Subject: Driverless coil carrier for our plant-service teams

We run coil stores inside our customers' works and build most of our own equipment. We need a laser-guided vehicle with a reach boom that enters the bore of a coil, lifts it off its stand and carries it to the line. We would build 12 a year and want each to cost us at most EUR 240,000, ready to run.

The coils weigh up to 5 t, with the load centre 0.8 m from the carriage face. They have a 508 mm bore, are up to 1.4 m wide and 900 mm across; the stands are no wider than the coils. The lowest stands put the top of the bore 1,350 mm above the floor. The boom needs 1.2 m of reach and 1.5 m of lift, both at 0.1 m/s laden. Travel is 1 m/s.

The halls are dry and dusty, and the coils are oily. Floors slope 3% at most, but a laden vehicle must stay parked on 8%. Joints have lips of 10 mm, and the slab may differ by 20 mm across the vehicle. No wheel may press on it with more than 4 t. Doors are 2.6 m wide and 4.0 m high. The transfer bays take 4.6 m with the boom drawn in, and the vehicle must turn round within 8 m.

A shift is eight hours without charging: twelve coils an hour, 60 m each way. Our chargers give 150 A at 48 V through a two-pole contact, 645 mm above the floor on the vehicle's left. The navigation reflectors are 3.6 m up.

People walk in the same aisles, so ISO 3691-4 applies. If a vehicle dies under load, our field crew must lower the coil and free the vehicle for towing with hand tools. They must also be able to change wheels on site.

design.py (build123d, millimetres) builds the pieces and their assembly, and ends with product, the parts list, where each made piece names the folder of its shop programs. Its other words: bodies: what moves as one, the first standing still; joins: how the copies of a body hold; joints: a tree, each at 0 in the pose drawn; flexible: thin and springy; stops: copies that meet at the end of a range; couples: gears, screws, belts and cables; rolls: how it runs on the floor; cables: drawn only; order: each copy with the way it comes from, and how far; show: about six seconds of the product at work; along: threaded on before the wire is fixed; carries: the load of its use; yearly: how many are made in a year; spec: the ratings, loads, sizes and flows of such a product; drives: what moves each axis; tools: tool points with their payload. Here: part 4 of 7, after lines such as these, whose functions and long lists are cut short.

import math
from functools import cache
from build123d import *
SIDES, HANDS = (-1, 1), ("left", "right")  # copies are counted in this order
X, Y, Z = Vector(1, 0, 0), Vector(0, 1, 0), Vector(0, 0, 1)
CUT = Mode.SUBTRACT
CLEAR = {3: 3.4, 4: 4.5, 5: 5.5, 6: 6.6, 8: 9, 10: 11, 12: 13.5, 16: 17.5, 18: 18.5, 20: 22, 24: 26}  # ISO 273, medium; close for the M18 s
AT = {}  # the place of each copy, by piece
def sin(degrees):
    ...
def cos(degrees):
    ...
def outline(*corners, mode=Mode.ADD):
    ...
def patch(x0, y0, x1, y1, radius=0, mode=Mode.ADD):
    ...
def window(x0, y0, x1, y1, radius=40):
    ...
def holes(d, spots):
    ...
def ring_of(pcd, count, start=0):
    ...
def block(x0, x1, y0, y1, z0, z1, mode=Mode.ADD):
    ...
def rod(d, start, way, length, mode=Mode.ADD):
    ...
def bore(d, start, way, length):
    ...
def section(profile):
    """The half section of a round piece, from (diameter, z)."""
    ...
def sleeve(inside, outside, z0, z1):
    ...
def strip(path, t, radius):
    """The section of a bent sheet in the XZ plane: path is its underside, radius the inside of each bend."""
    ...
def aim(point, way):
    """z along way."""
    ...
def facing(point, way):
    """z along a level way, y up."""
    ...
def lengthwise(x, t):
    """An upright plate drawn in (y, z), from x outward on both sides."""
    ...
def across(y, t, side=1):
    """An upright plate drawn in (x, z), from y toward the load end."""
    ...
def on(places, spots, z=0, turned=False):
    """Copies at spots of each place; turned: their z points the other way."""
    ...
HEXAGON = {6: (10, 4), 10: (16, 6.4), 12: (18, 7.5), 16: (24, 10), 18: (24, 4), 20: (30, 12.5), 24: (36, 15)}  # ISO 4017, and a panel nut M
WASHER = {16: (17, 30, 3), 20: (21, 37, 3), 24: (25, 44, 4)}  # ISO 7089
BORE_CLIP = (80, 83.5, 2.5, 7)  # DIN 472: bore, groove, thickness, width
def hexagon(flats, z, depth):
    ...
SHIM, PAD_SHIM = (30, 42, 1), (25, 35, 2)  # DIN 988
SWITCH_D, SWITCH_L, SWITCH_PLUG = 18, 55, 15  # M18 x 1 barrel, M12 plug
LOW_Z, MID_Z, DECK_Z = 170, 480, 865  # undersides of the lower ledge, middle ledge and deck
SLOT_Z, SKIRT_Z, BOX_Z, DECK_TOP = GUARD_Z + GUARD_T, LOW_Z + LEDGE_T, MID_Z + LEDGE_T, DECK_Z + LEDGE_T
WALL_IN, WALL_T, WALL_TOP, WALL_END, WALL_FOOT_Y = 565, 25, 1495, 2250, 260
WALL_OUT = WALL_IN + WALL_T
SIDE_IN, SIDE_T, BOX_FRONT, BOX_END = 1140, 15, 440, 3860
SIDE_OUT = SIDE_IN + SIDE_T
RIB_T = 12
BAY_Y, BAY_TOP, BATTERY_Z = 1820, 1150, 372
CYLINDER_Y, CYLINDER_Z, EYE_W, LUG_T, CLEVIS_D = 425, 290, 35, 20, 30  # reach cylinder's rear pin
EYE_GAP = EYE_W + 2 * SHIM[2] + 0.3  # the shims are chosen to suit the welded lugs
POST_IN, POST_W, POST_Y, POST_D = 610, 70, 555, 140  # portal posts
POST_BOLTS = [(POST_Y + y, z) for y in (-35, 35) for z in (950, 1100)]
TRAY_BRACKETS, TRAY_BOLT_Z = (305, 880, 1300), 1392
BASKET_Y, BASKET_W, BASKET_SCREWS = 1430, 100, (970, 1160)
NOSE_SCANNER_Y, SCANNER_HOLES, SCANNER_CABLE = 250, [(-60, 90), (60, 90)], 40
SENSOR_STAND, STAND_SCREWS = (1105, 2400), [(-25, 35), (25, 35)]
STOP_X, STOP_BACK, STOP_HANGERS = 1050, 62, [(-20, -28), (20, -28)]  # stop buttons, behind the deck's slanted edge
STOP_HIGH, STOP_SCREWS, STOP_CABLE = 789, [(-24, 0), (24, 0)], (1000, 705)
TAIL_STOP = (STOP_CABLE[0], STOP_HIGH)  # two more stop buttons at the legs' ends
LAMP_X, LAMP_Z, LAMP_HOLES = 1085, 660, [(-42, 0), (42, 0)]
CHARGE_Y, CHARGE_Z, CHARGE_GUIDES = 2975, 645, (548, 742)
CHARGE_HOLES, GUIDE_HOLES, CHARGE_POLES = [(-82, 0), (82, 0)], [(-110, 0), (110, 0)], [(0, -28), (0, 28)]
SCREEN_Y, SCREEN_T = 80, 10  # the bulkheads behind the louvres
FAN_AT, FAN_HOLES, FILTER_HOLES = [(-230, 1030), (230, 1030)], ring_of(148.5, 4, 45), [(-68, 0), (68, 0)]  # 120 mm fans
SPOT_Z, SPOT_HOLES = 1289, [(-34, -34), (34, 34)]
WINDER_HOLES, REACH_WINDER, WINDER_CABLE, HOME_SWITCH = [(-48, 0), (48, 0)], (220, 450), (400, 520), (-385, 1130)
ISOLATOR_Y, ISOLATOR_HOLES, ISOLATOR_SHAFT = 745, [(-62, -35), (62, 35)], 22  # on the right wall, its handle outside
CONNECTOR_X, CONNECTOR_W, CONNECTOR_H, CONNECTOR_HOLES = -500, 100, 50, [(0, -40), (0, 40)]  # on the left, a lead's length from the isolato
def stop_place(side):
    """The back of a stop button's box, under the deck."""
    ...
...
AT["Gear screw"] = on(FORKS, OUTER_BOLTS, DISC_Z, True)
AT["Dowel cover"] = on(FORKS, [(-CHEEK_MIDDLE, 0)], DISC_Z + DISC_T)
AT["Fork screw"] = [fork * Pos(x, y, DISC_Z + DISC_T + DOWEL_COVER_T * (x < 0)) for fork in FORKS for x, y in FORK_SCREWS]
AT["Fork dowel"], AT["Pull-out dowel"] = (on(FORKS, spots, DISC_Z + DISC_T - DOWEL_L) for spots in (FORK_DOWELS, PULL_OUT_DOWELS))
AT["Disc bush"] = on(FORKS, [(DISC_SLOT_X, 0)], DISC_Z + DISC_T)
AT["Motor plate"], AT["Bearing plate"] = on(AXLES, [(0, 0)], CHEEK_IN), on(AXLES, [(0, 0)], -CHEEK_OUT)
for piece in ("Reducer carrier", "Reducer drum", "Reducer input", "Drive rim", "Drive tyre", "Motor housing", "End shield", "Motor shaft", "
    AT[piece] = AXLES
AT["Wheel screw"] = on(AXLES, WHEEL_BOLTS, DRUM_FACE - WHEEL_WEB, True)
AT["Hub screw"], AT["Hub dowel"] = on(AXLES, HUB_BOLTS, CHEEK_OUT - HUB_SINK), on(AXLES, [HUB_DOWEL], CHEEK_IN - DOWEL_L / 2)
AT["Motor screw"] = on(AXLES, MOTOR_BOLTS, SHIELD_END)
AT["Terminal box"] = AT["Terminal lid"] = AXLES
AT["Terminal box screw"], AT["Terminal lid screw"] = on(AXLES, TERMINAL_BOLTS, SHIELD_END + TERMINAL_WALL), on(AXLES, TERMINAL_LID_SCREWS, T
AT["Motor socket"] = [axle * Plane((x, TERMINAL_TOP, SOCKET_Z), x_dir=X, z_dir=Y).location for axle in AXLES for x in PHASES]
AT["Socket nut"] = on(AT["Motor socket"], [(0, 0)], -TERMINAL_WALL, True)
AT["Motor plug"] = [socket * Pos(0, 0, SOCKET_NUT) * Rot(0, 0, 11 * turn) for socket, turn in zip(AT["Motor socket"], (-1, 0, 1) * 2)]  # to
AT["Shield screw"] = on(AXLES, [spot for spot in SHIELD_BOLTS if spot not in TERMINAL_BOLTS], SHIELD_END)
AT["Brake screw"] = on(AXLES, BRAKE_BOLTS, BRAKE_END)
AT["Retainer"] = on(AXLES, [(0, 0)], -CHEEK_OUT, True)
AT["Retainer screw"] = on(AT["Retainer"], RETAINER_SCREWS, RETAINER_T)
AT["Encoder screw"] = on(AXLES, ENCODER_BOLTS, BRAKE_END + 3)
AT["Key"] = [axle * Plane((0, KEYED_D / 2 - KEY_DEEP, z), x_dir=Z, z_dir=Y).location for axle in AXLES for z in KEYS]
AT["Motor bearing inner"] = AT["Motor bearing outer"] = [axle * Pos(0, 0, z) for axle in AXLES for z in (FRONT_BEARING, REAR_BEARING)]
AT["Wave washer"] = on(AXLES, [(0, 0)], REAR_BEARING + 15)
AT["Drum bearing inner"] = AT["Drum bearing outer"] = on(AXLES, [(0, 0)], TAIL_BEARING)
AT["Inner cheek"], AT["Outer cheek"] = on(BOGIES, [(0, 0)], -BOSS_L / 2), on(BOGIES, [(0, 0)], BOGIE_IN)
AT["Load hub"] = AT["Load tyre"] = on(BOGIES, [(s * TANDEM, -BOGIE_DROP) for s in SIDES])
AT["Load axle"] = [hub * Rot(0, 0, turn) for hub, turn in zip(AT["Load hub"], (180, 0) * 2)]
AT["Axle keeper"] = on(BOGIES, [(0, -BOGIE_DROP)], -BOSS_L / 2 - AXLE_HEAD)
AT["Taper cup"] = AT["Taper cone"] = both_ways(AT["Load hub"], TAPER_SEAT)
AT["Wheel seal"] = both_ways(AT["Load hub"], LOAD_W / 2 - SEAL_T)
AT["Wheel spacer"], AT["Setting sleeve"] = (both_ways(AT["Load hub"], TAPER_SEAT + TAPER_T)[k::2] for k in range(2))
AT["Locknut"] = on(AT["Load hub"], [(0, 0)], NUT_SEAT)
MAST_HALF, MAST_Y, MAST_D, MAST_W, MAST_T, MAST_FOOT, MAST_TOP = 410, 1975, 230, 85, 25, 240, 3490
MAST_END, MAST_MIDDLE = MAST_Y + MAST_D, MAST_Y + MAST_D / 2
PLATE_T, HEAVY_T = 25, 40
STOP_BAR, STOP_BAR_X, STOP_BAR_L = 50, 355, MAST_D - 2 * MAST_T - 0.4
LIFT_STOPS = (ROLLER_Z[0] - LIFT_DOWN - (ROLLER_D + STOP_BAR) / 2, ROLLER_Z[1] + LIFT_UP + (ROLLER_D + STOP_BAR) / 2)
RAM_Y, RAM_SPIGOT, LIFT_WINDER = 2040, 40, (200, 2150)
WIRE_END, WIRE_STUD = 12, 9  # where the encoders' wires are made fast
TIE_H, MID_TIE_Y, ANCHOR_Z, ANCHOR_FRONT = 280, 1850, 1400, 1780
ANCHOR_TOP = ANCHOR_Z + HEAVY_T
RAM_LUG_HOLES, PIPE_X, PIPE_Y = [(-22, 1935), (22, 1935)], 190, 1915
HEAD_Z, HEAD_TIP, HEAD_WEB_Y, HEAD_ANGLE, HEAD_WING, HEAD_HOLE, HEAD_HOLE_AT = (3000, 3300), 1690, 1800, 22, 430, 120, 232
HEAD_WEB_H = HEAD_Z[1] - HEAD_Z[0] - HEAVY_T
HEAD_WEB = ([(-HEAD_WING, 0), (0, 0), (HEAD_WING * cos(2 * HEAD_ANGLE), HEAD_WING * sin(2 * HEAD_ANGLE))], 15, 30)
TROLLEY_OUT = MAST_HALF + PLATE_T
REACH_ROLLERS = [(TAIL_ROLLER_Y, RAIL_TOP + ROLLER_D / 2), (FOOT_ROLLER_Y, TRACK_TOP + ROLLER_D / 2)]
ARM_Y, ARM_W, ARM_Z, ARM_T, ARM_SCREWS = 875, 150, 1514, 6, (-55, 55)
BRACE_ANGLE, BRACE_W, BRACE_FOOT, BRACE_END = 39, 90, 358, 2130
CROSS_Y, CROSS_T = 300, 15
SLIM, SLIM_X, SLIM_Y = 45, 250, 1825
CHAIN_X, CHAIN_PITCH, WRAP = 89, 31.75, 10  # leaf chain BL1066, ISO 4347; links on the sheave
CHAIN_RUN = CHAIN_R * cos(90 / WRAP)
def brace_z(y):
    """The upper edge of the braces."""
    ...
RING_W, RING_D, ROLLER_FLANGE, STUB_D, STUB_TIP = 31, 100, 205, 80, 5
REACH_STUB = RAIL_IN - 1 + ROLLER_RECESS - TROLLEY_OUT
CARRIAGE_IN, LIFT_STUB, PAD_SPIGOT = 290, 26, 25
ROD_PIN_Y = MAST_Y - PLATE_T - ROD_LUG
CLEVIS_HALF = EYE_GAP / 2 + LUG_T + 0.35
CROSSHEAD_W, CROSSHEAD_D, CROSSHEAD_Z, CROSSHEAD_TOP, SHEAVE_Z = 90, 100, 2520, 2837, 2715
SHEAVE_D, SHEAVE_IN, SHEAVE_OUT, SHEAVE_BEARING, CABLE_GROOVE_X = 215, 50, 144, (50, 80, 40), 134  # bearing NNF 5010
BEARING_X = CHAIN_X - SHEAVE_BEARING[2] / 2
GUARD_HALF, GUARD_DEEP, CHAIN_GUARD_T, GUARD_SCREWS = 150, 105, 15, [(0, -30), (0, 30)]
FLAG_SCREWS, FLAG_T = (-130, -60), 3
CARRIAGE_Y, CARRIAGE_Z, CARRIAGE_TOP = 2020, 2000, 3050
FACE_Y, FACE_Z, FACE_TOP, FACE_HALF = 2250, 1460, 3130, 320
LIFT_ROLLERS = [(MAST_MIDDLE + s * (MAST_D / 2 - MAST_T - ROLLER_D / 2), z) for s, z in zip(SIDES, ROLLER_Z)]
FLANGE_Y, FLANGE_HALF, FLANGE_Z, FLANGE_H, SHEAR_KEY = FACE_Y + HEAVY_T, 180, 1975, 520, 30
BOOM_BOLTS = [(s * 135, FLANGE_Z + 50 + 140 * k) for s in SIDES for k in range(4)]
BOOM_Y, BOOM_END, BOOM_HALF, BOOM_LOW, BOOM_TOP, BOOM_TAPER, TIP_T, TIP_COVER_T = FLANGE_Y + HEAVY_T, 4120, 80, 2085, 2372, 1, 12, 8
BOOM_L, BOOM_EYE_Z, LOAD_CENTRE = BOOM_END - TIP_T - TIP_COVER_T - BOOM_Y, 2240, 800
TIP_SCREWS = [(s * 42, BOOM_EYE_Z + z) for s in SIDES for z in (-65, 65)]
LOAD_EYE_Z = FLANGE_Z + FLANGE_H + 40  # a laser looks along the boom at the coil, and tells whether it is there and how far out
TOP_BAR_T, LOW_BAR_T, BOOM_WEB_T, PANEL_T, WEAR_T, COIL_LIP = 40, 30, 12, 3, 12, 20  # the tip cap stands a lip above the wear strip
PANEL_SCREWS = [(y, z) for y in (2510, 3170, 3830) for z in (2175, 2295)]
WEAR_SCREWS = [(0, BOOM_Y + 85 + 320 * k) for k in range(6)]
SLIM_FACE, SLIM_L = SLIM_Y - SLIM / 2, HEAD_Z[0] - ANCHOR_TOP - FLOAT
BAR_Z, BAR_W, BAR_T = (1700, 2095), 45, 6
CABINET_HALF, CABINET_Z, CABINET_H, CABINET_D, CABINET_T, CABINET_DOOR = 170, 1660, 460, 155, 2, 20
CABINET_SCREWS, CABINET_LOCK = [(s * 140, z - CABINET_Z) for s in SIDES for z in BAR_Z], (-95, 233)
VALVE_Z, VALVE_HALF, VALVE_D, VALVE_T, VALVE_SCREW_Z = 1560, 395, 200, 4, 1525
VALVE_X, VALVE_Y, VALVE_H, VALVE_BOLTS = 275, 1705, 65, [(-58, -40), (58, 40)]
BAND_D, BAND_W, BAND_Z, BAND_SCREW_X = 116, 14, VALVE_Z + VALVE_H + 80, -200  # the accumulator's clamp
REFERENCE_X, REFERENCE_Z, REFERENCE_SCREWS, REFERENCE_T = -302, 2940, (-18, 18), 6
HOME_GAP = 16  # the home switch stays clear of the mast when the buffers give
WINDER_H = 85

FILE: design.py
@cache
def make_winder():
    with BuildPart() as winder:
        block(-58, 58, -35, 35, 0, 5)
        block(-38, 38, -35, 35, 5, 75)
        rod(16, (0, 0, 75), Z, WINDER_H - 75)
        rod(50, (0, -35, 42), -Y, 35)
        for x, y in WINDER_HOLES:
            bore(CLEAR[5], (x, y, 0), Z, 5)
    return winder.part


@cache
def make_wire_end():
    with BuildPart() as end:
        add(hexagon(HEXAGON[6][0], 0, 4))
        rod(6, (0, 0, -WIRE_STUD), Z, WIRE_STUD + WIRE_END)
    return end.part


AT["Upright"] = [Pos(s * MAST_HALF, MAST_MIDDLE, MAST_FOOT) * Rot(0, 0, 90 * s) for s in SIDES]
AT["Foot plate"], AT["Anchor plate"] = [Pos(0, 0, MAST_FOOT - HEAVY_T)], [Pos(0, 0, ANCHOR_Z)]
AT["Mast tie"] = [Pos(0, 0, MAST_FOOT) * across(MAST_Y - PLATE_T, PLATE_T), Pos(0, 0, ANCHOR_Z - TIE_H) * across(MID_TIE_Y, PLATE_T)]
AT["Head ring"] = [Pos(0, 0, z) for z in HEAD_Z]
AT["Head web"] = [facing((0, HEAD_WEB_Y, HEAD_Z[1] - HEAD_WEB_H / 2), Vector(-sin(HEAD_ANGLE), cos(HEAD_ANGLE)))]
AT["Head gusset"] = [Pos(0, 0, HEAD_Z[1] + HEAVY_T) * place for place in lengthwise(MAST_HALF - MAST_W, HEAD_WEB[1])]
AT["Trolley plate"] = AT["Brace"] = lengthwise(MAST_HALF, PLATE_T)
AT["Cross plate"] = [Pos(0, CROSS_Y, brace_z(CROSS_Y)) * Rot(BRACE_ANGLE, 0, 0) * Pos(0, 0, -CROSS_T)]
AT["Rod lug"] = [Pos(0, ROD_PIN_Y, CYLINDER_Z) * place * Rot(0, 0, 90) for place in lengthwise(EYE_GAP / 2, LUG_T)]
AT["Stop bar"] = [aim((s * STOP_BAR_X, MAST_Y + MAST_T, z), Y) for z in LIFT_STOPS for s in SIDES]
AT["Stop bar screw"] = [aim((s * STOP_BAR_X, MAST_MIDDLE + way * MAST_D / 2, z), Y * way) for z in LIFT_STOPS for s in SIDES for way in SIDES]
AT["Reach stub"] = [aim((s * TROLLEY_OUT, y, z), X * s) for y, z in REACH_ROLLERS for s in SIDES]
AT["Reach roller core"] = AT["Reach roller"] = on(AT["Reach stub"], [(0, 0)], REACH_STUB)
AT["Lift stub"] = [aim((s * (CARRIAGE_IN + PLATE_T), y, z), X * s) for y, z in LIFT_ROLLERS for s in SIDES]
AT["Lift roller core"] = AT["Lift roller"] = on(AT["Lift stub"], [(0, 0)], LIFT_STUB)
AT["Roller clip"] = on(AT["Reach roller"] + AT["Lift roller"], [(0, 0)], RING_W)
AT["Pad shim"] = on(AT["Lift roller"], [(0, 0)], RING_W + STUB_TIP)
AT["Thrust pad"] = on(AT["Pad shim"], [(0, 0)], PAD_SHIM[2])
AT["Reach barrel"] = AT["Reach rod"] = [Plane((0, CYLINDER_Y, CYLINDER_Z), x_dir=X, z_dir=Y).location]
AT["Clevis pin"] = [aim((0, y, CYLINDER_Z), X) for y in (CYLINDER_Y, ROD_PIN_Y)]
AT["Clevis clip"], AT["Shim"] = both_ways(AT["Clevis pin"], CLEVIS_HALF), both_ways(AT["Clevis pin"], EYE_W / 2)
AT["Ram barrel"] = AT["Ram rod"] = [Pos(0, RAM_Y, 0)]
AT["Ram screw"], AT["Ram washer"] = on([Pos()], RAM_LUG_HOLES, ANCHOR_TOP), on(AT["Ram barrel"], [(0, 0)], MAST_FOOT - HEAVY_T, True)
AT["Ram foot screw"] = on(AT["Ram washer"], [(0, 0)], END_WASHER_T)
AT["Crosshead"] = AT["Sheave axle"] = [facing((0, RAM_Y, SHEAVE_Z), X)]
AT["Sheave"] = both_ways(AT["Crosshead"], 0)

AT["Sheave bearing inner"] = AT["Sheave bearing outer"] = both_ways(AT["Crosshead"], BEARING_X)
AT["Inner spacer"], AT["Outer spacer"] = both_ways(AT["Crosshead"], CROSSHEAD_W / 2), both_ways(AT["Crosshead"], BEARING_X + SHEAVE_BEARING[2])
AT["Sheave clip"] = both_ways(AT["Crosshead"], SHEAVE_OUT + 2)
AT["Bore clip"] = both_ways(AT["Crosshead"], BEARING_X - BORE_CLIP[2])
AT["Chain"] = [facing((s * CHAIN_X, RAM_Y, SHEAVE_Z), X) for s in SIDES]
AT["Chain anchor"] = [Pos(s * CHAIN_X, RAM_Y + way * CHAIN_RUN, z) for way, z in zip(SIDES, (ANCHOR_TOP, CARRIAGE_Z + HEAVY_T)) for s in SIDES]
AT["Anchor locknut"], AT["Anchor nut"] = AT["Chain anchor"], on(AT["Chain anchor"], [(0, 0)], -HEAVY_T, True)
AT["Chain guard"] = [Pos(0, RAM_Y, CROSSHEAD_TOP)]
AT["Guard screw"] = on(AT["Chain guard"], GUARD_SCREWS, CHAIN_GUARD_T)
AT["Flag"] = [facing((0, RAM_Y - GUARD_DEEP, CROSSHEAD_TOP), -Y)]
AT["Flag screw"] = on(AT["Flag"], [(x, CHAIN_GUARD_T / 2) for x in FLAG_SCREWS], FLAG_T)
AT["Carriage side"], AT["Face plate"], AT["Carriage anchor"] = lengthwise(CARRIAGE_IN, PLATE_T), [across(FACE_Y, HEAVY_T)], [Pos(0, 0, CARRIAGE_Z)]
AT["Shear key"], AT["Boom flange"], AT["Tip cap"] = [Pos(0, FLANGE_Y, FLANGE_Z)], [across(FLANGE_Y, HEAVY_T)], [across(BOOM_Y + BOOM_L, TIP_T)]
AT["Boom washer"] = [aim((x, BOOM_Y, z), Y) for x, z in BOOM_BOLTS]
AT["Boom bolt"] = on(AT["Boom washer"], [(0, 0)], WASHER[24][2])
AT["Top bar"], AT["Low bar"], AT["Wear strip"] = [Pos(0, 0, BOOM_TOP - TOP_BAR_T)], [Pos(0, BOOM_Y, BOOM_LOW) * Rot(BOOM_TAPER, 0, 0)], [Pos(0, 0, BOOM_TOP)]
AT["Wear screw"] = on(AT["Wear strip"], WEAR_SCREWS, WEAR_T - 1)
AT["Boom web"], AT["Boom panel"] = lengthwise(BOOM_HALF - 2 * PANEL_T - BOOM_WEB_T, BOOM_WEB_T), lengthwise(BOOM_HALF - 2 * PANEL_T, PANEL_T)
AT["Panel screw"] = [aim((s * (BOOM_HALF - PANEL_T), y, z), X * s) for s in SIDES for y, z in PANEL_SCREWS]
AT["Tip cover"] = [across(BOOM_END - TIP_COVER_T, TIP_COVER_T, -1)]
AT["Tip screw"] = on(AT["Tip cover"], TIP_SCREWS, TIP_COVER_T - 0.3)
AT["Tip sensor"], AT["Load sensor"] = [aim((0, BOOM_END, BOOM_EYE_Z), -Y)], [aim((0, FLANGE_Y, LOAD_EYE_Z), -Y)]
AT["Sensor nut"] = on(AT["Tip sensor"], [(0, 0)], TIP_COVER_T) + on(AT["Load sensor"], [(0, 0)], HEAVY_T)
AT["Slim rail"] = [Pos(s * SLIM_X, SLIM_Y, ANCHOR_TOP) for s in SIDES]
AT["Slim rail screw"], AT["Slim rail guide"] = on(AT["Slim rail"], [(0, 0)], -HEAVY_T, True), on(AT["Slim rail"], [(0, 0)], SLIM_L)
AT["Cabinet bar"] = [facing((0, SLIM_FACE, z), -Y) for z in BAR_Z]
AT["Cabinet"] = AT["Cabinet door"] = [facing((0, SLIM_FACE - BAR_T, CABINET_Z), -Y)]
AT["Cabinet screw"], AT["Cabinet lock"] = on(AT["Cabinet"], CABINET_SCREWS, CABINET_T), on(AT["Cabinet"], [CABINET_LOCK], CABINET_D)
AT["Valve shelf"] = [Plane((0, SLIM_FACE, VALVE_Z), x_dir=-Y, z_dir=-Z).location]
AT["Bar screw"] = on(AT["Cabinet bar"], [(s * SLIM_X, 0) for s in SIDES], BAR_T) + [aim((s * SLIM_X, SLIM_FACE - VALVE_T, VALVE_SCREW_Z), -Y) for s in SIDES]
AT["Valve block"] = [Pos(s * VALVE_X, VALVE_Y, VALVE_Z) * Rot(0, 0, 90 - 90 * s) for s in SIDES]
AT["Valve screw"] = on(AT["Valve block"], VALVE_BOLTS, -VALVE_T, True)
AT["Accumulator"], AT["Pressure sensor"] = (on([valve], [(0, 0)], VALVE_H) for valve in AT["Valve block"])
AT["Charging cap"] = on(AT["Accumulator"], [(0, 0)], 140)
AT["Accumulator clamp"], AT["Clamp screw"] = [Pos(-VALVE_X, VALVE_Y, BAND_Z)], [aim((BAND_SCREW_X, SLIM_FACE - BAR_T - 3, BAND_Z), -Y)]
AT["Reference plate"] = [Pos(0, 0, REFERENCE_Z) * across(SLIM_Y + SLIM / 2, REFERENCE_T)]
AT["Reference screw"] = on(AT["Reference plate"], [(-SLIM_X, z) for z in REFERENCE_SCREWS], turned=True)
AT["Reference sensor"] = on(AT["Reference plate"], [(REFERENCE_X, 0)], -40)
AT["Home switch"] = [aim((HOME_SWITCH[0], MID_TIE_Y - HOME_GAP, HOME_SWITCH[1]), -Y)]
AT["Winder"] = [facing((REACH_WINDER[0], BAY_Y + RIB_T, REACH_WINDER[1]), Y), Pos(*LIFT_WINDER, MAST_FOOT)]
AT["Winder screw"] = on(AT["Winder"], WINDER_HOLES, 5)
AT["Wire end"] = [aim((REACH_WINDER[0], MAST_Y - PLATE_T, REACH_WINDER[1]), -Y), aim((*LIFT_WINDER, CARRIAGE_Z), -Z)]

# ================================================================ portal

POST_FOOT, BEAM_LOW, TUBE_WALL, TUBE_R, CAP_T = 845, 3390, 8, 12, 5
POST_X, POST_OUT, PORTAL_TOP = POST_IN + POST_W / 2, POST_IN + POST_W, BEAM_LOW + POST_W
PORTAL_CHEEK_T, CHEEK_SCREW, BRACKET_X, BRACKET_SCREWS = 6, (634, 3280), 662, (3180, 3420)
BEAM_SCREWS = [(s * x, BEAM_LOW + POST_W / 2) for s in SIDES for x in (120, 360, 560, 620)]  # the rear cheek is screwed on last
BRACKET_Z, BRACKET_H, BRACKET_T, BRACKET_SLOPE, BRACKET_ANGLE, BRACKET_OUT, BRACKET_FLANGE = 3160, 280, 2.5, 110, 30, 786, 46
BRACKET_HALF = POST_D / 2 + PORTAL_CHEEK_T + BRACKET_T
BRACKET_FLAT, BRACKET_DEEP = BRACKET_HALF - BRACKET_SLOPE * sin(BRACKET_ANGLE), BRACKET_SLOPE * cos(BRACKET_ANGLE)
LAMP_BRACKET = ([(-BRACKET_HALF, BRACKET_DEEP + BRACKET_FLANGE), (-BRACKET_HALF, BRACKET_DEEP), (-BRACKET_FLAT, 0), (BRACKET_FLAT, 0), (BRACKET_HALF, BRACKET_DEEP), (BRACKET_HALF, BRACKET_DEEP + BRACKET_FLANGE)], BRACKET_T, 3)
TOWER_Z, TOWER_W, TOWER_D, TOWER_H, TOWER_SCREWS, TOWER_CABLE = 3205, 84, 50, 225, [(0, 60), (0, 200)], 25
TOWER_SEATS = [Pos(s * (BRACKET_HALF + BRACKET_FLAT) / 2, TOWER_Z - BRACKET_Z, BRACKET_DEEP / 2) * Rot(0, s * (90 + BRACKET_ANGLE), 0) for s in SIDES]
LENSES, LENS_H, LENS_T = {"Red lens": 75, "Amber lens": 101, "Clear lens": 127}, 22, 3
NAV_SCREWS, NAV_CABLE, NAV_D, NAV_WINDOW, NAV_TOP = [(x, y) for x in (-70, 70) for y in (-40, 40)], 92, 115, (95, 160), 175
AERIALS, CAMERA_X = [(s * 70, -35) for s in SIDES], 610
BEAM_CABLES = [(NAV_CABLE, 0), (CAMERA_X, 25)]


@cache
def make_post():
    with BuildPart() as post:  # its outer face is at +x
        with BuildSketch():
            RectangleRounded(POST_W, POST_D, TUBE_R)
            RectangleRounded(POST_W - 2 * TUBE_WALL, POST_D - 2 * TUBE_WALL, TUBE_R - TUBE_WALL, mode=CUT)
        extrude(amount=BEAM_LOW - POST_FOOT)
        for d, x, z in ((8, *CHEEK_SCREW), (6, BRACKET_X, BRACKET_SCREWS[0])):
            bore(d, (x - POST_X, -POST_D / 2, z - POST_FOOT), Y, POST_D)
        bore(25, (0, 0, TOWER_Z + TOWER_CABLE - POST_FOOT), X, POST_W)
    return post.part


@cache
def make_post_pad():
    with BuildPart() as pad:
        with BuildSketch():
            patch(POST_Y - 56, POST_BOLTS[0][1] - 40, POST_Y + 56, POST_BOLTS[1][1] + 40, 3)
            holes(16, POST_BOLTS)
        extrude(amount=POST_IN - WALL_OUT)
    return pad.part


@cache
def make_beam():
    with BuildPart() as beam:
        with BuildSketch(Plane.YZ):
            RectangleRounded(POST_D, POST_W, TUBE_R)
            RectangleRounded(POST_D - 2 * TUBE_WALL, POST_W - 2 * TUBE_WALL, TUBE_R - TUBE_WALL, mode=CUT)
        extrude(amount=POST_OUT - CAP_T, both=True)
        for d, spots, way in ((6, NAV_SCREWS + [(CAMERA_X, -40)], Z), (16, BEAM_CABLES, Z), (SWITCH_D, AERIALS, -Z), (40, [(s * POST_X, y) for s in SIDES for y in (-25, 25)], -Z)):
            for x, y in spots:
                bore(d, (x, y, 0), way, POST_W)
        for x, _ in BEAM_SCREWS:
            bore(8, (x, 0, 0), Y, POST_D)
    return beam.part


@cache
def make_beam_cap():
    with BuildPart() as cap:
        with BuildSketch():
            RectangleRounded(POST_D, POST_W, TUBE_R)
        extrude(amount=CAP_T)
    return cap.part


@cache
def make_portal_cheek(rear):
    with BuildPart() as cheek:
        with BuildSketch():
            outline(*((s * x, *rest) for s in SIDES for x, *rest in ((555, 3365, 25), (590, 3275, 20), (630, 3250, 20), (645, 3150, 5), (POST_OUT, 3150, 5), (POST_OUT, PORTAL_TOP, 8))[::-s]))
            holes(CLEAR[8], [(s * CHEEK_SCREW[0], CHEEK_SCREW[1]) for s in SIDES] + BEAM_SCREWS * rear)
            holes(CLEAR[6], [(s * BRACKET_X, BRACKET_SCREWS[0]) for s in SIDES])
            holes(5, [(s * BRACKET_X, BRACKET_SCREWS[1]) for s in SIDES])
        extrude(amount=PORTAL_CHEEK_T)
    return cheek.part


@cache
def make_lamp_bracket():
    with BuildPart() as bracket:  # z points to the post
        extrude(strip(*LAMP_BRACKET), BRACKET_H, dir=Y)
        for d, z in zip((6, 5), BRACKET_SCREWS):
            bore(CLEAR[d], (-BRACKET_HALF, z - BRACKET_Z, BRACKET_OUT - BRACKET_X), X, 2 * BRACKET_HALF)
        for seat in TOWER_SEATS:
            for d, (x, y) in [(CLEAR[4], spot) for spot in TOWER_SCREWS] + [(12, (0, TOWER_CABLE))]:
                with Locations(seat * Pos(x, y)):
                    Cylinder(d / 2, 4 * BRACKET_T, mode=CUT)
    return bracket.part


def tower_section(inset=0):
    with BuildSketch() as face:
        Ellipse(TOWER_W / 2 - inset, TOWER_D - 12 - inset)
        window(-TOWER_W, -TOWER_D, TOWER_W, 0, 0)
    return Plane.XZ * Pos(0, 12) * face.sketch.face()


@cache
def make_tower():
    with BuildPart() as tower:
        extrude(tower_section(), TOWER_H, dir=Y)
        block(-TOWER_W / 2, TOWER_W / 2, 0, TOWER_H, 0, 12)
        fillet([e for e in tower.edges().filter_by(Plane.XZ) if e.center().Z > 1], 9)
        for y in LENSES.values():
            add(Pos(0, y, 0) * make_lens(), mode=CUT)
        for x in (-27, 27):  # the buzzer's slots
            block(x - 2, x + 2, 185, 210, 33, TOWER_D, CUT)
        for x, y in TOWER_SCREWS:
            bore(4, (x, y, 0), Z, 10)
    return tower.part


@cache
def make_lens():
    with BuildPart() as lens:
        extrude(tower_section(), LENS_H, dir=Y)
        extrude(tower_section(LENS_T), LENS_H, dir=Y, mode=CUT)
    return lens.part


@cache
def make_navigator():
    with BuildPart() as scanner:
        with BuildSketch():
            RectangleRounded(160, 110, 8)
            holes(CLEAR[6], NAV_SCREWS)
        extrude(amount=6)
        with BuildSketch(Plane.XY.offset(6)):
            RectangleRounded(NAV_D, NAV_D, 40)
        extrude(amount=NAV_WINDOW[0] - 18)
        revolve(section([(0, 6), (NAV_D - 4, 6), (NAV_D - 4, NAV_WINDOW[0] - 12), (85, NAV_WINDOW[0]), (40, NAV_WINDOW[0]), (40, NAV_WINDOW[1]), (95, NAV_WINDOW[1]), (95, NAV_TOP - 8), (70, NAV_TOP), (0, NAV_TOP)]), Axis.Z)
        rod(16, (NAV_D / 2 - 2, 0, 60), X, 14)  # socket
    return scanner.part


@cache
def make_navigator_window():
    with BuildPart() as pane:
        revolve(sleeve(66, 74, *NAV_WINDOW), Axis.Z)
    return pane.part


@cache
def make_aerial():
    with BuildPart() as aerial:
        rod(45, (0, 0, 0), Z, 55)
        fillet(aerial.edges().sort_by(Axis.Z)[-1], 20)
        rod(SWITCH_D, (0, 0, 0), -Z, 12)
    return aerial.part


@cache
def make_camera():
    with BuildPart() as camera:
        block(-12, 12, -12, 12, 0, 15)
        block(-20, 20, -25, 25, 15, 45)
        block(-22, 22, -45, 25, 45, 48)  # hood
        bore(20, (0, -25, 30), Y, 3)
        rod(6, (0, 0, 0), -Z, 10)
    return camera.part


AT["Post"] = [Pos(s * POST_X, POST_Y, POST_FOOT) * Rot(0, 0, 90 - 90 * s) for s in SIDES]
AT["Post pad"] = lengthwise(WALL_OUT, POST_IN - WALL_OUT)
AT["Portal washer"] = [aim((s * WALL_IN, y, z), X * -s) for s in SIDES for y, z in POST_BOLTS]
AT["Portal bolt"] = on(AT["Portal washer"], [(0, 0)], WASHER[16][2])
AT["Beam"] = [Pos(0, POST_Y, BEAM_LOW + POST_W / 2)]
AT["Beam grommet"] = on(AT["Beam"], BEAM_CABLES, POST_W / 2)
AT["Beam cap"] = [AT["Beam"][0] * place for place in lengthwise(POST_OUT - CAP_T, CAP_T)]
CHEEKS = [facing((0, POST_Y + way * POST_D / 2, 0), Y * way) for way in SIDES]
AT["Portal cheek"], AT["Rear cheek"] = CHEEKS[:1], CHEEKS[1:]
AT["Cheek screw"] = on(CHEEKS, [(s * CHEEK_SCREW[0], CHEEK_SCREW[1]) for s in SIDES], PORTAL_CHEEK_T) + on(CHEEKS[1:], BEAM_SCREWS, PORTAL_CHEEK_T)
AT["Lamp bracket"] = [facing((s * BRACKET_OUT, POST_Y, BRACKET_Z), X * -s) for s in SIDES]
AT["Lamp bracket screw"] = on(CHEEKS, [(s * BRACKET_X, BRACKET_SCREWS[0]) for s in SIDES], PORTAL_CHEEK_T + BRACKET_T)
AT["Lamp bracket top screw"] = on(CHEEKS, [(s * BRACKET_X, BRACKET_SCREWS[1]) for s in SIDES], PORTAL_CHEEK_T + BRACKET_T)
AT["Tower"] = [bracket * seat for bracket in AT["Lamp bracket"] for seat in TOWER_SEATS]
AT["Tower screw"] = on(AT["Tower"], TOWER_SCREWS, -BRACKET_T, True)
for lens, z in LENSES.items():
    AT[lens] = on(AT["Tower"], [(0, z)])
AT["Navigator"] = AT["Navigator window"] = [Pos(0, POST_Y, PORTAL_TOP)]
AT["Navigator screw"] = on(AT["Navigator"], NAV_SCREWS, 6)
AT["Aerial"] = on([Pos(0, POST_Y, 0)], AERIALS, BEAM_LOW, True)
AT["Camera"] = [Pos(CAMERA_X, POST_Y - 40, PORTAL_TOP)]

# ================================================================ the cable way to the mast

TRAY_X, TRAY_HALF, TRAY_Y, TRAY_END, TRAY_Z, TRAY_H, TRAY_T, TRAY_SCREW_X = -780, 90, 190, 1425, 1317, 57, 3, -712
TRAY = ([(-TRAY_HALF, TRAY_H), (-TRAY_HALF, 0), (TRAY_HALF, 0), (TRAY_HALF, TRAY_H)], TRAY_T, 5)
TRAY_FLOOR, HOLDER_T, HOLDER_W = TRAY_Z + TRAY_T, 8, 50
HOLDER_Z = TRAY_Z - HOLDER_T
HOLDER = ([(-270, 0), (0, 0), (0, 110)], HOLDER_T, 14)
DRAG_X, DRAG_W, DRAG_H, DRAG_SIDE, DRAG_Y, DRAG_WRAP, DRAG_UPPER, DRAG_LOWER = -795, 110, 50, 8, 215, 6, 11, 5
DRAG_R = (ARM_Z + ARM_T - TRAY_FLOOR) / 2
DRAG_PITCH, DRAG_Z = 2 * DRAG_R * sin(90 / DRAG_WRAP), TRAY_FLOOR + DRAG_H / 2 + DRAG_R
GUIDE_BAR, DRAG_END_L, DRAG_END_SCREWS = 8, 60, [(-41, 30), (41, 30)]
MOVING_END = round(DRAG_Y + DRAG_UPPER * DRAG_PITCH + DRAG_H / 2 + 3)
FIXED_END = round(DRAG_Y + DRAG_LOWER * DRAG_PITCH + DRAG_H / 2 + 3 + REACH / 2)
BASKET_Z, BASKET_TOP, BASKET_D, WIRE, RUNG = 895, 1315, 50, 5, 100

@cache
def make_tray():
    with BuildPart() as tray:
        extrude(Pos(0, TRAY_Y, 0) * strip(*TRAY), TRAY_END - TRAY_Y, dir=Y)
        for y in TRAY_BRACKETS:
            bore(CLEAR[6], (TRAY_SCREW_X - TRAY_X, y, 0), Z, TRAY_T)
        for x, y in DRAG_END_SCREWS:
            bore(CLEAR[6], (DRAG_X - TRAY_X + x, FIXED_END + y, 0), Z, TRAY_T)
    return tray.part


@cache
def make_chain_guide():
    with BuildPart() as guide:
        block(-GUIDE_BAR / 2, GUIDE_BAR / 2, TRAY_Y, FIXED_END, 0, 25)
    return guide.part


@cache
def make_tray_holder():
    with BuildPart() as holder:
        extrude(strip(*HOLDER), HOLDER_W / 2, both=True)
        bore(CLEAR[10], (0, 0, TRAY_BOLT_Z - HOLDER_Z), -X, HOLDER_T)
        bore(6, (TRAY_SCREW_X + WALL_OUT, 0, 0), Z, HOLDER_T)
    return holder.part


@cache
def make_drag_arm():
    with BuildPart() as arm:
        with BuildSketch():
            patch(DRAG_X - DRAG_W / 2, ARM_Y - ARM_W / 2, -MAST_HALF, ARM_Y + ARM_W / 2, 5)
            holes(CLEAR[8], [(-MAST_HALF - PLATE_T / 2, ARM_Y + y) for y in ARM_SCREWS])
            holes(6, [(DRAG_X + x, MOVING_END + y) for x, y in DRAG_END_SCREWS])
        extrude(amount=ARM_T)
    return arm.part


@cache
def make_drag_chain():
    """The links that travel with the bend; in the two runs that change their length only the cables are drawn"""
    pins = [Vector(DRAG_PITCH * k, DRAG_R) for k in range(DRAG_UPPER, 0, -1)]
    pins += [Vector(-DRAG_R * sin(180 * k / DRAG_WRAP), DRAG_R * cos(180 * k / DRAG_WRAP)) for k in range(DRAG_WRAP + 1)]
    pins += [Vector(DRAG_PITCH * k, -DRAG_R) for k in range(1, DRAG_LOWER + 1)]
    half, edge = DRAG_W / 2, DRAG_H / 2

    @cache
    def link(inset):
        with BuildPart() as one:
            for s in SIDES:
                with BuildSketch(Plane.XY.offset(s * (half - inset))):
                    with Locations((DRAG_PITCH / 2, 0)):
                        SlotCenterToCenter(DRAG_PITCH, DRAG_H - inset / 4)
                extrude(amount=s * (inset / 2 - DRAG_SIDE + 2))
                block(DRAG_PITCH / 2 - 8, DRAG_PITCH / 2 + 8, s * (edge - 1), s * (edge - 5), inset + 1 - half, half - inset - 1)
        return one.part

    with BuildPart() as chain:
        add([Plane(a, x_dir=b - a, z_dir=Z).location * link(k % 2 * 3) for k, (a, b) in enumerate(zip(pins, pins[1:]))])
    return chain.part


@cache
def make_drag_end():
    with BuildPart() as end:
        block(-DRAG_W / 2, DRAG_W / 2, 0, DRAG_END_L, 0, DRAG_H)
        block(6 - DRAG_W / 2, DRAG_W / 2 - 6, 12, DRAG_END_L, 4, DRAG_H, CUT)
        block(6 - DRAG_W / 2, DRAG_W / 2 - 6, 0, DRAG_END_L, 4, DRAG_H - 4, CUT)
        for x, y in DRAG_END_SCREWS:
            bore(CLEAR[6], (x, y, 0), Z, 4)
    return end.part


@cache
def make_basket():
    x, z = BASKET_W / 2 - 1.5 * WIRE, BASKET_D - 1.5 * WIRE
    with BuildPart() as basket:  # z points away from the wall
        for y in range(BASKET_Z + 45, BASKET_TOP, RUNG):
            with BuildSketch(Plane.XZ.offset(-y)):
                patch(-BASKET_W / 2, 0, BASKET_W / 2, BASKET_D, 9)
                window(WIRE - BASKET_W / 2, WIRE, BASKET_W / 2 - WIRE, BASKET_D - WIRE, 4)
            extrude(amount=WIRE - 1)
        for s in SIDES:
            for deep in (1.5 * WIRE, z):
                rod(WIRE + 1, (s * x, BASKET_Z, deep), Y, BASKET_TOP - BASKET_Z)
        for y in BASKET_SCREWS:
            block(-30, 30, y - 34, y + 12, 0, 2)  # clips
            bore(CLEAR[6], (0, y, 0), Z, 2)
    return basket.part


AT["Tray"], AT["Tray holder"] = [Pos(TRAY_X, 0, TRAY_Z)], [Pos(-WALL_OUT, y, HOLDER_Z) for y in TRAY_BRACKETS]
AT["Chain guide"] = [Pos(DRAG_X + s * (DRAG_W + GUIDE_BAR + 1) / 2, 0, TRAY_FLOOR) for s in SIDES]
AT["Holder bolt"] = [aim((-WALL_OUT - HOLDER_T, y, TRAY_BOLT_Z), -X) for y in TRAY_BRACKETS]
AT["Tray screw"] = [Pos(TRAY_SCREW_X, y, TRAY_FLOOR) for y in TRAY_BRACKETS]
AT["Drag arm"], AT["Drag chain"] = [Pos(0, 0, ARM_Z)], [facing((DRAG_X, DRAG_Y, DRAG_Z), X)]
AT["Arm screw"] = [Pos(-MAST_HALF - PLATE_T / 2, ARM_Y + y, ARM_Z + ARM_T) for y in ARM_SCREWS]
AT["Drag end"] = [Pos(DRAG_X, FIXED_END, TRAY_FLOOR), Pos(DRAG_X, MOVING_END, ARM_Z + ARM_T)]
AT["Fixed end screw"], AT["Moving end screw"] = (on([end], DRAG_END_SCREWS, 4) for end in AT["Drag end"])
AT["Fixed end nut"] = on(AT["Drag end"][:1], DRAG_END_SCREWS, -TRAY_T, True)
AT["Basket"] = [facing((-WALL_OUT, BASKET_Y, 0), -X)]
AT["Basket screw"] = on(AT["Basket"], [(0, z) for z in BASKET_SCREWS], 2)

# ================================================================ fittings on the chassis

SCANNER_EAR, SCANNER_TOP = 8, 116
STOP_BOX, STOP_DEEP, STOP_Z, STOP_T, STOP_SHAFT = 68, 53, STOP_HIGH - DECK_Z, 5, 22
STOP_HANGER = ([(STOP_Z - STOP_BOX / 2, 0), (0, 0), (0, 45)], STOP_T, 5)
MARKER_L, MARKER_H, MARKER_EAR, TEST_STUD = 105, 48, 8, 16
SPOT, SPOT_DEEP, SPOT_LENS, FAN, FAN_DEEP = 86, 68, 70, 120, 38
FILTER_L, FILTER_DEEP, FILTER_EAR = 152, 8, 3
CHARGE_L, CHARGE_H, CHARGE_T, CHARGE_EAR, GUIDE_L, GUIDE_H, GUIDE_T = 190, 125, 14, 8, 300, 32, 20  # the plates lie behind the guides' faces
STAND_HALF, STAND_H, STAND_LEAN, STAND_T, STAND_FOOT, STAND_RIB, EYE_AT = 50, 242, 75, 3, 55, 45, (40, 112)
STAND = ([(-STAND_FOOT, 0), (0, 0), (0, STAND_H)], STAND_T, 5)
STAND_TILT = math.degrees(math.atan2(STAND_LEAN, STAND_H - 20))
EYE_TURN = 45
EYE_HEAD = Pos(0, 0, 30) * Rot(0, -EYE_TURN, 0)


@cache
def make_scanner():
    with BuildPart() as scanner:  # its window looks out under the housing
        block(-70, 70, 72, 108, 0, SCANNER_EAR)
        block(-50, 50, 66, SCANNER_TOP, 0, 102)
        fillet(scanner.edges().filter_by(Axis.Y).group_by(Axis.Z)[-1], 40)
        add(aim((0, 0, 56), Y) * Solid.revolve(section([(0, 12), (60, 12), (66, 16), (66, 24), (86, 66), (0, 66)]), 360, Axis.Z))
        for x, y in SCANNER_HOLES:
            bore(CLEAR[6], (x, y, 0), Z, SCANNER_EAR)
    return scanner.part


@cache
def make_stop_hanger():
    with BuildPart() as hanger:  # x is up, z points behind the button
        extrude(strip(*STOP_HANGER), STOP_BOX / 2, both=True)
        for y, z in STOP_HANGERS:
            bore(CLEAR[6], (0, y, -z), -X, STOP_T)
        for y, x in STOP_SCREWS:
            bore(CLEAR[4], (STOP_Z + x, y, 0), Z, STOP_T)
    return hanger.part


@cache
def make_stop_box():
    with BuildPart() as box:
        with BuildSketch():
            RectangleRounded(STOP_BOX, STOP_BOX, 6)
        extrude(amount=STOP_DEEP)
        chamfer(box.edges().group_by(Axis.Z)[-1], 2)
        rod(20, (0, -STOP_BOX / 2, 22), -Y, 20)  # gland
        bore(STOP_SHAFT, (0, 0, STOP_DEEP), -Z, 20)
        for x, y in STOP_SCREWS:
            bore(4, (x, y, 0), Z, 10)
        with Locations((0, 0, STOP_DEEP)), GridLocations(50, 50, 2, 2):  # the lid's screws
            Cylinder(4, 4, mode=CUT)
    return box.part


@cache
def make_stop_button():
    with BuildPart() as button:
        revolve(section([(0, -20), (STOP_SHAFT, -20), (STOP_SHAFT, 0), (29, 0), (29, 16), (40, 20), (40, 29), (30, 34), (0, 36)]), Axis.Z)
    return button.part


@cache
def make_marker():
    with BuildPart() as lamp:
        with BuildSketch():
            RectangleRounded(MARKER_L, MARKER_H, 20)
            holes(CLEAR[4], LAMP_HOLES)
        extrude(amount=MARKER_EAR)
        with BuildSketch(Plane.XY.offset(MARKER_EAR)):
            RectangleRounded(72, MARKER_H - 6, 12)
        extrude(amount=16)
        fillet(lamp.edges().group_by(Axis.Z)[-1], 8)
    return lamp.part


@cache
def make_spot():
    with BuildPart() as lamp:
        with BuildSketch():
            RectangleRounded(SPOT, SPOT, 6)
            holes(CLEAR[4], SPOT_HOLES)
        extrude(amount=SPOT_DEEP)
        bore(SPOT_LENS, (0, 0, SPOT_DEEP), -Z, 6)
        bore(SPOT_LENS + 4, (0, 0, SPOT_DEEP - 6), Z, 3)
        for x, y in SPOT_HOLES:
            bore(9, (x, y, 6), Z, SPOT_DEEP)
    return lamp.part


@cache
def make_spot_lens():
    with BuildPart() as lens:
        rod(SPOT_LENS, (0, 0, SPOT_DEEP - 6), Z, 9)
        rod(SPOT_LENS + 4, (0, 0, SPOT_DEEP - 6), Z, 3)  # the rim under the bezel
        for x, y in ring_of(36, 4, 45):
            bore(22, (x, y, SPOT_DEEP + 3), -Z, 3)
    return lens.part


@cache
def make_fan():
    with BuildPart() as fan:
        with BuildSketch():
            RectangleRounded(FAN, FAN, 6)
            holes(FAN - 4, [(0, 0)])
            holes(CLEAR[4], FAN_HOLES)
        extrude(amount=FAN_DEEP)
        with BuildSketch():  # finger guard
            Circle(FAN / 2 - 1)
            for d in range(FAN - 6, 50, -20):
                holes(d, [(0, 0)])
                Circle(d / 2 - 8)
            Rectangle(FAN - 2, 4)
            Rectangle(4, FAN - 2)
        extrude(amount=2)
        rod(45, (0, 0, 2), Z, FAN_DEEP - 4)
        with Locations(*(Rot(0, 0, 360 / 7 * k) * Pos(38, 0, FAN_DEEP / 2) * Rot(40, 0, 0) for k in range(7))):
            Box(35, 24, 1.5)
    return fan.part


@cache
def make_fan_filter():
    with BuildPart() as cassette:  # drawn in one with its mat
        with BuildSketch():
            RectangleRounded(FILTER_L, FAN, 6)
            holes(CLEAR[4], FILTER_HOLES)
        extrude(amount=FILTER_EAR)
        block(-FAN / 2, FAN / 2, -FAN / 2, FAN / 2, FILTER_EAR, FILTER_DEEP)
    return cassette.part


@cache
def make_charge_block():
    with BuildPart() as contact:
        block(-CHARGE_L / 2, CHARGE_L / 2, -CHARGE_H / 2, CHARGE_H / 2, 0, CHARGE_EAR)
        block(-70, 70, -CHARGE_H / 2, CHARGE_H / 2, CHARGE_EAR, CHARGE_T)
        for x, y in CHARGE_HOLES:
            bore(CLEAR[6], (x, y, 0), Z, CHARGE_EAR)
        for x, y in CHARGE_POLES:
            bore(12, (x, y, 0), Z, CHARGE_T)
    return contact.part


@cache
def make_charge_plate():
    with BuildPart() as plate:
        block(-65, 65, -22, 22, CHARGE_T, CHARGE_T + 4)
        rod(12, (0, 0, CHARGE_T), -Z, CHARGE_T + SIDE_T + 15)
    return plate.part


@cache
def make_charge_guide():
    with BuildPart() as guide:
        block(-GUIDE_L / 2, GUIDE_L / 2, -GUIDE_H / 2, GUIDE_H / 2, 0, GUIDE_T)
        for x, y in GUIDE_HOLES:
            bore(CLEAR[6], (x, y, 0), Z, GUIDE_T)
    return guide.part


@cache
def make_test_point():
    with BuildPart() as coupling:
        add(hexagon(17, 0, 8))
        revolve(section([(0, -TEST_STUD), (10, -TEST_STUD), (10, 8), (14, 8), (14, 18), (20, 18), (20, 36), (0, 36)]), Axis.Z)
    return coupling.part


@cache
def make_key_switch():
    with BuildPart() as switch:
        revolve(section([(0, -35), (SWITCH_D, -35), (SWITCH_D, 0), (40, 0), (36, 12), (0, 12)]), Axis.Z)
        block(-4, 4, -17, 17, 12, 30)
    return switch.part

@cache
def make_reset_button():
    with BuildPart() as button:
        revolve(section([(0, -35), (SWITCH_D, -35), (SWITCH_D, 0), (28, 0), (28, 8), (20, 8), (20, 11), (0, 11)]), Axis.Z)
    return button.part


@cache
def make_pendant_socket():
    with BuildPart() as socket:  # with its cap on
        add(hexagon(HEXAGON[SWITCH_D][0], 0, 4))
        revolve(section([(0, -35), (SWITCH_D, -35), (SWITCH_D, 7), (24, 7), (24, 22), (0, 22)]), Axis.Z)
    return socket.part


@cache
def make_sensor_stand():
    with BuildPart() as stand:  # x points to the load end, y outward
        extrude(strip(*STAND), STAND_HALF + STAND_LEAN, both=True)
        with BuildSketch(Plane.YZ):
            patch(-2 * STAND_H, -1, 2 * STAND_H, STAND_H + 1)
            outline((STAND_HALF, -1), (STAND_HALF, 20), (STAND_HALF - STAND_LEAN, STAND_H), (-100, STAND_H, 3), (-100, STAND_H - 52, 10), (-STAND_HALF, 20), (-STAND_HALF, -1), mode=CUT)
        extrude(amount=STAND_H, both=True, mode=CUT)
        for y, x in STAND_SCREWS:
            bore(CLEAR[10], (-x, y, 0), Z, STAND_T)
        bore(CLEAR[5], (0, -EYE_AT[0], EYE_AT[1]), -X, STAND_T)
    return stand.part


@cache
def make_stand_rib():
    with BuildPart() as rib:
        with BuildSketch():
            outline((0, 0), (STAND_RIB, 0, 3), (STAND_RIB, 230, 3), (0, 230))
        extrude(amount=STAND_T)
    return rib.part


@cache
def make_photo_eye():
    with BuildPart() as eye:  # its bracket turns it toward the coil on the drawn-in boom
        block(-25, 25, -25, 25, 0, 3)
        rod(16, (0, 0, 0), Z, 22)
        with Locations(EYE_HEAD):
            Box(50, 50, 20)
        with Locations(EYE_HEAD * Pos(25, 8, 0) * Rot(0, 90, 0)):
            Cylinder(7, 4, mode=CUT)
        bore(5, (0, 0, 0), Z, 12)
    return eye.part


AT["Scanner"], AT["Scanner screw"] = SCANNERS, on(SCANNERS, SCANNER_HOLES, SCANNER_EAR)
STOPS = [stop_place(s) for s in SIDES]
AT["Stop hanger"] = [stop * Plane((0, 0, 0), x_dir=Y, z_dir=-Z).location for stop in STOPS]
AT["Hanger screw"] = [stop * aim((x, -STOP_T, z), -Y) for stop in STOPS for x, z in STOP_HANGERS]
AT["Stop box"] = on(STOPS, [(0, STOP_Z)]) + [facing((s * TAIL_STOP[0], BOX_END, TAIL_STOP[1]), Y) for s in SIDES]
AT["Stop button"], AT["Stop box screw"] = on(AT["Stop box"], [(0, 0)], STOP_DEEP), on(AT["Stop box"][:2], STOP_SCREWS, -STOP_T, True)
AT["Tail stop screw"] = on(AT["Stop box"][2:], STOP_SCREWS, -RIB_T, True)
AT["Marker"] = [facing((s * LAMP_X, y, LAMP_Z), Y * way) for s in SIDES for y, way in ((BOX_FRONT, -1), (BOX_END, 1))]
AT["Marker screw"] = on(AT["Marker"], LAMP_HOLES, MARKER_EAR)
AT["Spot lamp"] = AT["Spot lens"] = [facing((0, SCREEN_Y, SPOT_Z), -Y)]
AT["Spot screw"] = on(AT["Spot lamp"], SPOT_HOLES, 6)
AT["Fan"] = [facing((x, SCREEN_Y + SCREEN_T, z), Y) for x, z in FAN_AT]
AT["Fan screw"] = on(AT["Fan"], FAN_HOLES, FAN_DEEP)
AT["Fan filter"] = [facing((x, SCREEN_Y, z), -Y) for x, z in FAN_AT]
AT["Filter screw"] = on(AT["Fan filter"], FILTER_HOLES, FILTER_EAR)
AT["Charge block"] = [facing((-SIDE_OUT, CHARGE_Y, CHARGE_Z), -X)]
AT["Charge plate"], AT["Charge screw"] = on(AT["Charge block"], CHARGE_POLES), on(AT["Charge block"], CHARGE_HOLES, CHARGE_EAR)
AT["Charge guide"] = [facing((-SIDE_OUT, CHARGE_Y, z), -X) for z in CHARGE_GUIDES]
AT["Guide screw"] = on(AT["Charge guide"], GUIDE_HOLES, GUIDE_T)
AT["Test point"], AT["Test point nut"] = on(AT["Recess back"], TEST_POINTS, RECESS_T), on(AT["Recess back"], TEST_POINTS, turned=True)
AT["Key switch"] = [AT["Recess back"][0] * aim((RECESS_T - RECESS_L / 2, 0, KEY_Z), X)]
AT["Reset button"], AT["Pendant socket"] = (on(AT["Recess back"], [spot], RECESS_T) for spot in (RESET_AT, PENDANT_AT))
AT["Switch nut"] = [*on(FORKS, LIMITS, BEAM_Z + BEAM_T), *on(AT["Home switch"], [(0, 0)], MID_TIE_Y - HOME_GAP - BAY_Y), *on(AT["Reference plate"], [(REFERENCE_X, 0)], REFERENCE_T),
                    *on(AT["Key switch"] + AT["Reset button"] + AT["Pendant socket"], [(0, 0)], -RECESS_T, True)]
AT["Sensor stand"] = [Pos(-SENSOR_STAND[0], SENSOR_STAND[1], DECK_TOP) * Rot(0, 0, 90)]
AT["Stand rib"] = [AT["Sensor stand"][0] * Pos(0, STAND_HALF, 20) * Rot(90 + STAND_TILT, 0, 0)]
AT["Stand screw"] = on(AT["Sensor stand"], [(-x, y) for y, x in STAND_SCREWS], STAND_T)
AT["Photo eye"] = [AT["Sensor stand"][0] * Plane((0, -EYE_AT[0], EYE_AT[1]), x_dir=-Y, z_dir=X).location]
AT["Eye screw"] = on(AT["Photo eye"], [(0, 0)], -STAND_T, True)

# ================================================================ supply and control

POLE_H, POLE_X, POLE_Y = 20, 60, BATTERY_Y - BATTERY_L / 2 + 50
MOUNT_D, MOUNT_H, MOUNT_STUD = 50, 30, 32
PACK_Z, PACK_TOP, PACK_FRONT, PACK_BACK, PACK_HALF = BOX_Z + MOUNT_H, 800, 330, 620, 450
PACK_PORTS = [(x, z) for z in (620, 700) for x in (25, 75)]  # reach out and in; lift pressure and return
PANEL_Z, PANEL_SHEET, PANEL_HALF, PANEL_FRONT, PANEL_BACK = DECK_TOP + 15, 8, 428, 160, 890
PANEL_TOP, EAR, EAR_T, TERMINAL_H = PANEL_Z + PANEL_SHEET, 16, 4, 12
PANEL_BOARD = (165, 280)
UNITS = {  # length, width, height; terminals; places on the panel
    "Wheel drive": ((200, 150, 70), "plus key minus bus torque-off feedback brake U V W encoder steering limits", [Pos(-285, 560) * Rot(0, 0, 180), Pos(285, 560)]),
    "Pump inverter": ((180, 150, 70), "plus minus key bus torque-off U V W", [Pos(0, 560)]),
    "Converter": ((170, 110, 55), "computer safety board mast fans minus plus", [Pos(-290, 790)]),
    "Fuse": ((160, 45, 60), "charging in converter logic main", [Pos(290, 665)]),
    "Minus bar": ((180, 40, 30), "converter left pump right charging in", [Pos(40, 665)]),
    "Contactor": ((110, 80, 80), "coil out mirror in", [Pos(325, 800)]),
    "Drive fuse": ((160, 45, 60), "precharge left pump right in", [Pos(110, 800)]),
    "Precharge unit": ((130, 60, 50), "coil left pump right out in", [Pos(-170, 685)]),
    "Charging contactor": ((130, 70, 70), "minus-plate plus-plate coil minus plus", [Pos(-90, 800)]),
    "Computer": ((190, 150, 60), "supply radio bus safety drives navigator camera", [Pos(-280, 280)]),
    "Safety controller": ((200, 110, 75), "supply computer bus contactor mirror precharge torque-off brakes nose key reset pendant reach-valve lift-valves "
                          + " ".join(f"{hand}-{what}" for hand in HANDS for what in ("feedback", "side", "tail", "stop", "tail-stop")), [Pos(-45, 280)]),
    "Brake relay": ((100, 60, 70), "left left-drive control right-drive right", [Pos(-90, 420)]),
    "Terminal strip": ((190, 50, 45), "left-front left-rear left-tower-1 left-tower-2 spot charging board right-tower-1 right-tower-2 right-rear right-front", [Pos(130, 420)]),
    "Bus splitter": ((90, 45, 35), "computer safety board mast", [Pos(330, 420)]),
    "Radio": ((100, 80, 40), "computer left right", [Pos(325, 280)]),
}
POLE_PITCH, POWER_POST = 50, 10  # the isolator's four posts face across the panel: the battery's pair above, the panel's below
ISOLATOR_L, ISOLATOR_H, ISOLATOR_EAR, HANDLE_AT, HANDLE_SQUARE, HANDLE_DEEP = 100, 120, 6, WALL_T + 4, 12, 14
SOCKET_FLANGE, SOCKET_BACK, SOCKET_L, CONNECTOR_L = 5, 25, 60, 160


def unit_ears(length):
    return [(s * (length + EAR) / 2, 0) for s in SIDES]


def terminals(name):
    """A unit's terminals, in one row or in two, and their pitch."""
    (length, wide, _), names = UNITS[name][0], UNITS[name][1].split()
    rows = [0] if len(names) <= 12 else [-wide / 4, wide / 4]
    count = math.ceil(len(names) / len(rows))
    return {word: ((k % count + 0.5) * length / count - length / 2, rows[k // count]) for k, word in enumerate(names)}, length / count


@cache
def make_unit(name):
    (length, wide, high), (posts, pitch) = UNITS[name][0], terminals(name)
    with BuildPart() as unit:  # a case with a post for each plug or lug
        with BuildSketch():
            RectangleRounded(length + 2 * EAR, wide, 4)
            holes(CLEAR[5], unit_ears(length))
        extrude(amount=EAR_T)
        block(-length / 2, length / 2, 2 - wide / 2, wide / 2 - 2, EAR_T, high)
        for x, y in posts.values():
            rod(min(20, pitch - 3), (x, y, high), Z, TERMINAL_H)
    return unit.part

@cache
def make_isolator():
    with BuildPart() as switch:  # its shaft passes through the wall, toward -z
        with BuildSketch():
            RectangleRounded(ISOLATOR_L + 40, ISOLATOR_L, 4)
            holes(CLEAR[6], ISOLATOR_HOLES)
        extrude(amount=ISOLATOR_EAR)
        block(-ISOLATOR_L / 2, ISOLATOR_L / 2, -ISOLATOR_L / 2, ISOLATOR_L / 2, ISOLATOR_EAR, ISOLATOR_H)
        with Locations((0, 0, ISOLATOR_H + POWER_POST / 2)), GridLocations(POLE_PITCH, POLE_PITCH, 2, 2):
            Cylinder(12, POWER_POST)
        rod(ISOLATOR_SHAFT, (0, 0, 0), -Z, HANDLE_AT)
        block(-HANDLE_SQUARE / 2, HANDLE_SQUARE / 2, -HANDLE_SQUARE / 2, HANDLE_SQUARE / 2, -HANDLE_AT - HANDLE_DEEP, -HANDLE_AT)
        bore(5, (0, 0, -HANDLE_AT - HANDLE_DEEP), Z, 12)
    return switch.part


@cache
def make_isolator_handle():
    half = HANDLE_SQUARE / 2 + 0.05
    with BuildPart() as handle:
        rod(44, (0, 0, 0), Z, HANDLE_DEEP + 4)
        with BuildSketch(Plane.XY.offset(4)):
            SlotOverall(130, 22)
        extrude(amount=HANDLE_DEEP)
        block(-half, half, -half, half, 0, HANDLE_DEEP, CUT)
        bore(CLEAR[5], (0, 0, 0), Z, HANDLE_DEEP + 4)
    return handle.part


@cache
def make_battery_socket():
    with BuildPart() as socket:  # its flange closes the partition's window; z points into the battery's bay
        with BuildSketch():
            RectangleRounded(CONNECTOR_W + 10, 2 * CONNECTOR_H, 4)
            holes(CLEAR[6], CONNECTOR_HOLES)
        extrude(amount=SOCKET_FLANGE)
        block(-CONNECTOR_W / 2, CONNECTOR_W / 2, -CONNECTOR_H / 2, CONNECTOR_H / 2, -SOCKET_BACK, SOCKET_L)
        block(5 - CONNECTOR_W / 2, CONNECTOR_W / 2 - 5, 5 - CONNECTOR_H / 2, CONNECTOR_H / 2 - 5, SOCKET_FLANGE + 10, SOCKET_L, CUT)
    return socket.part
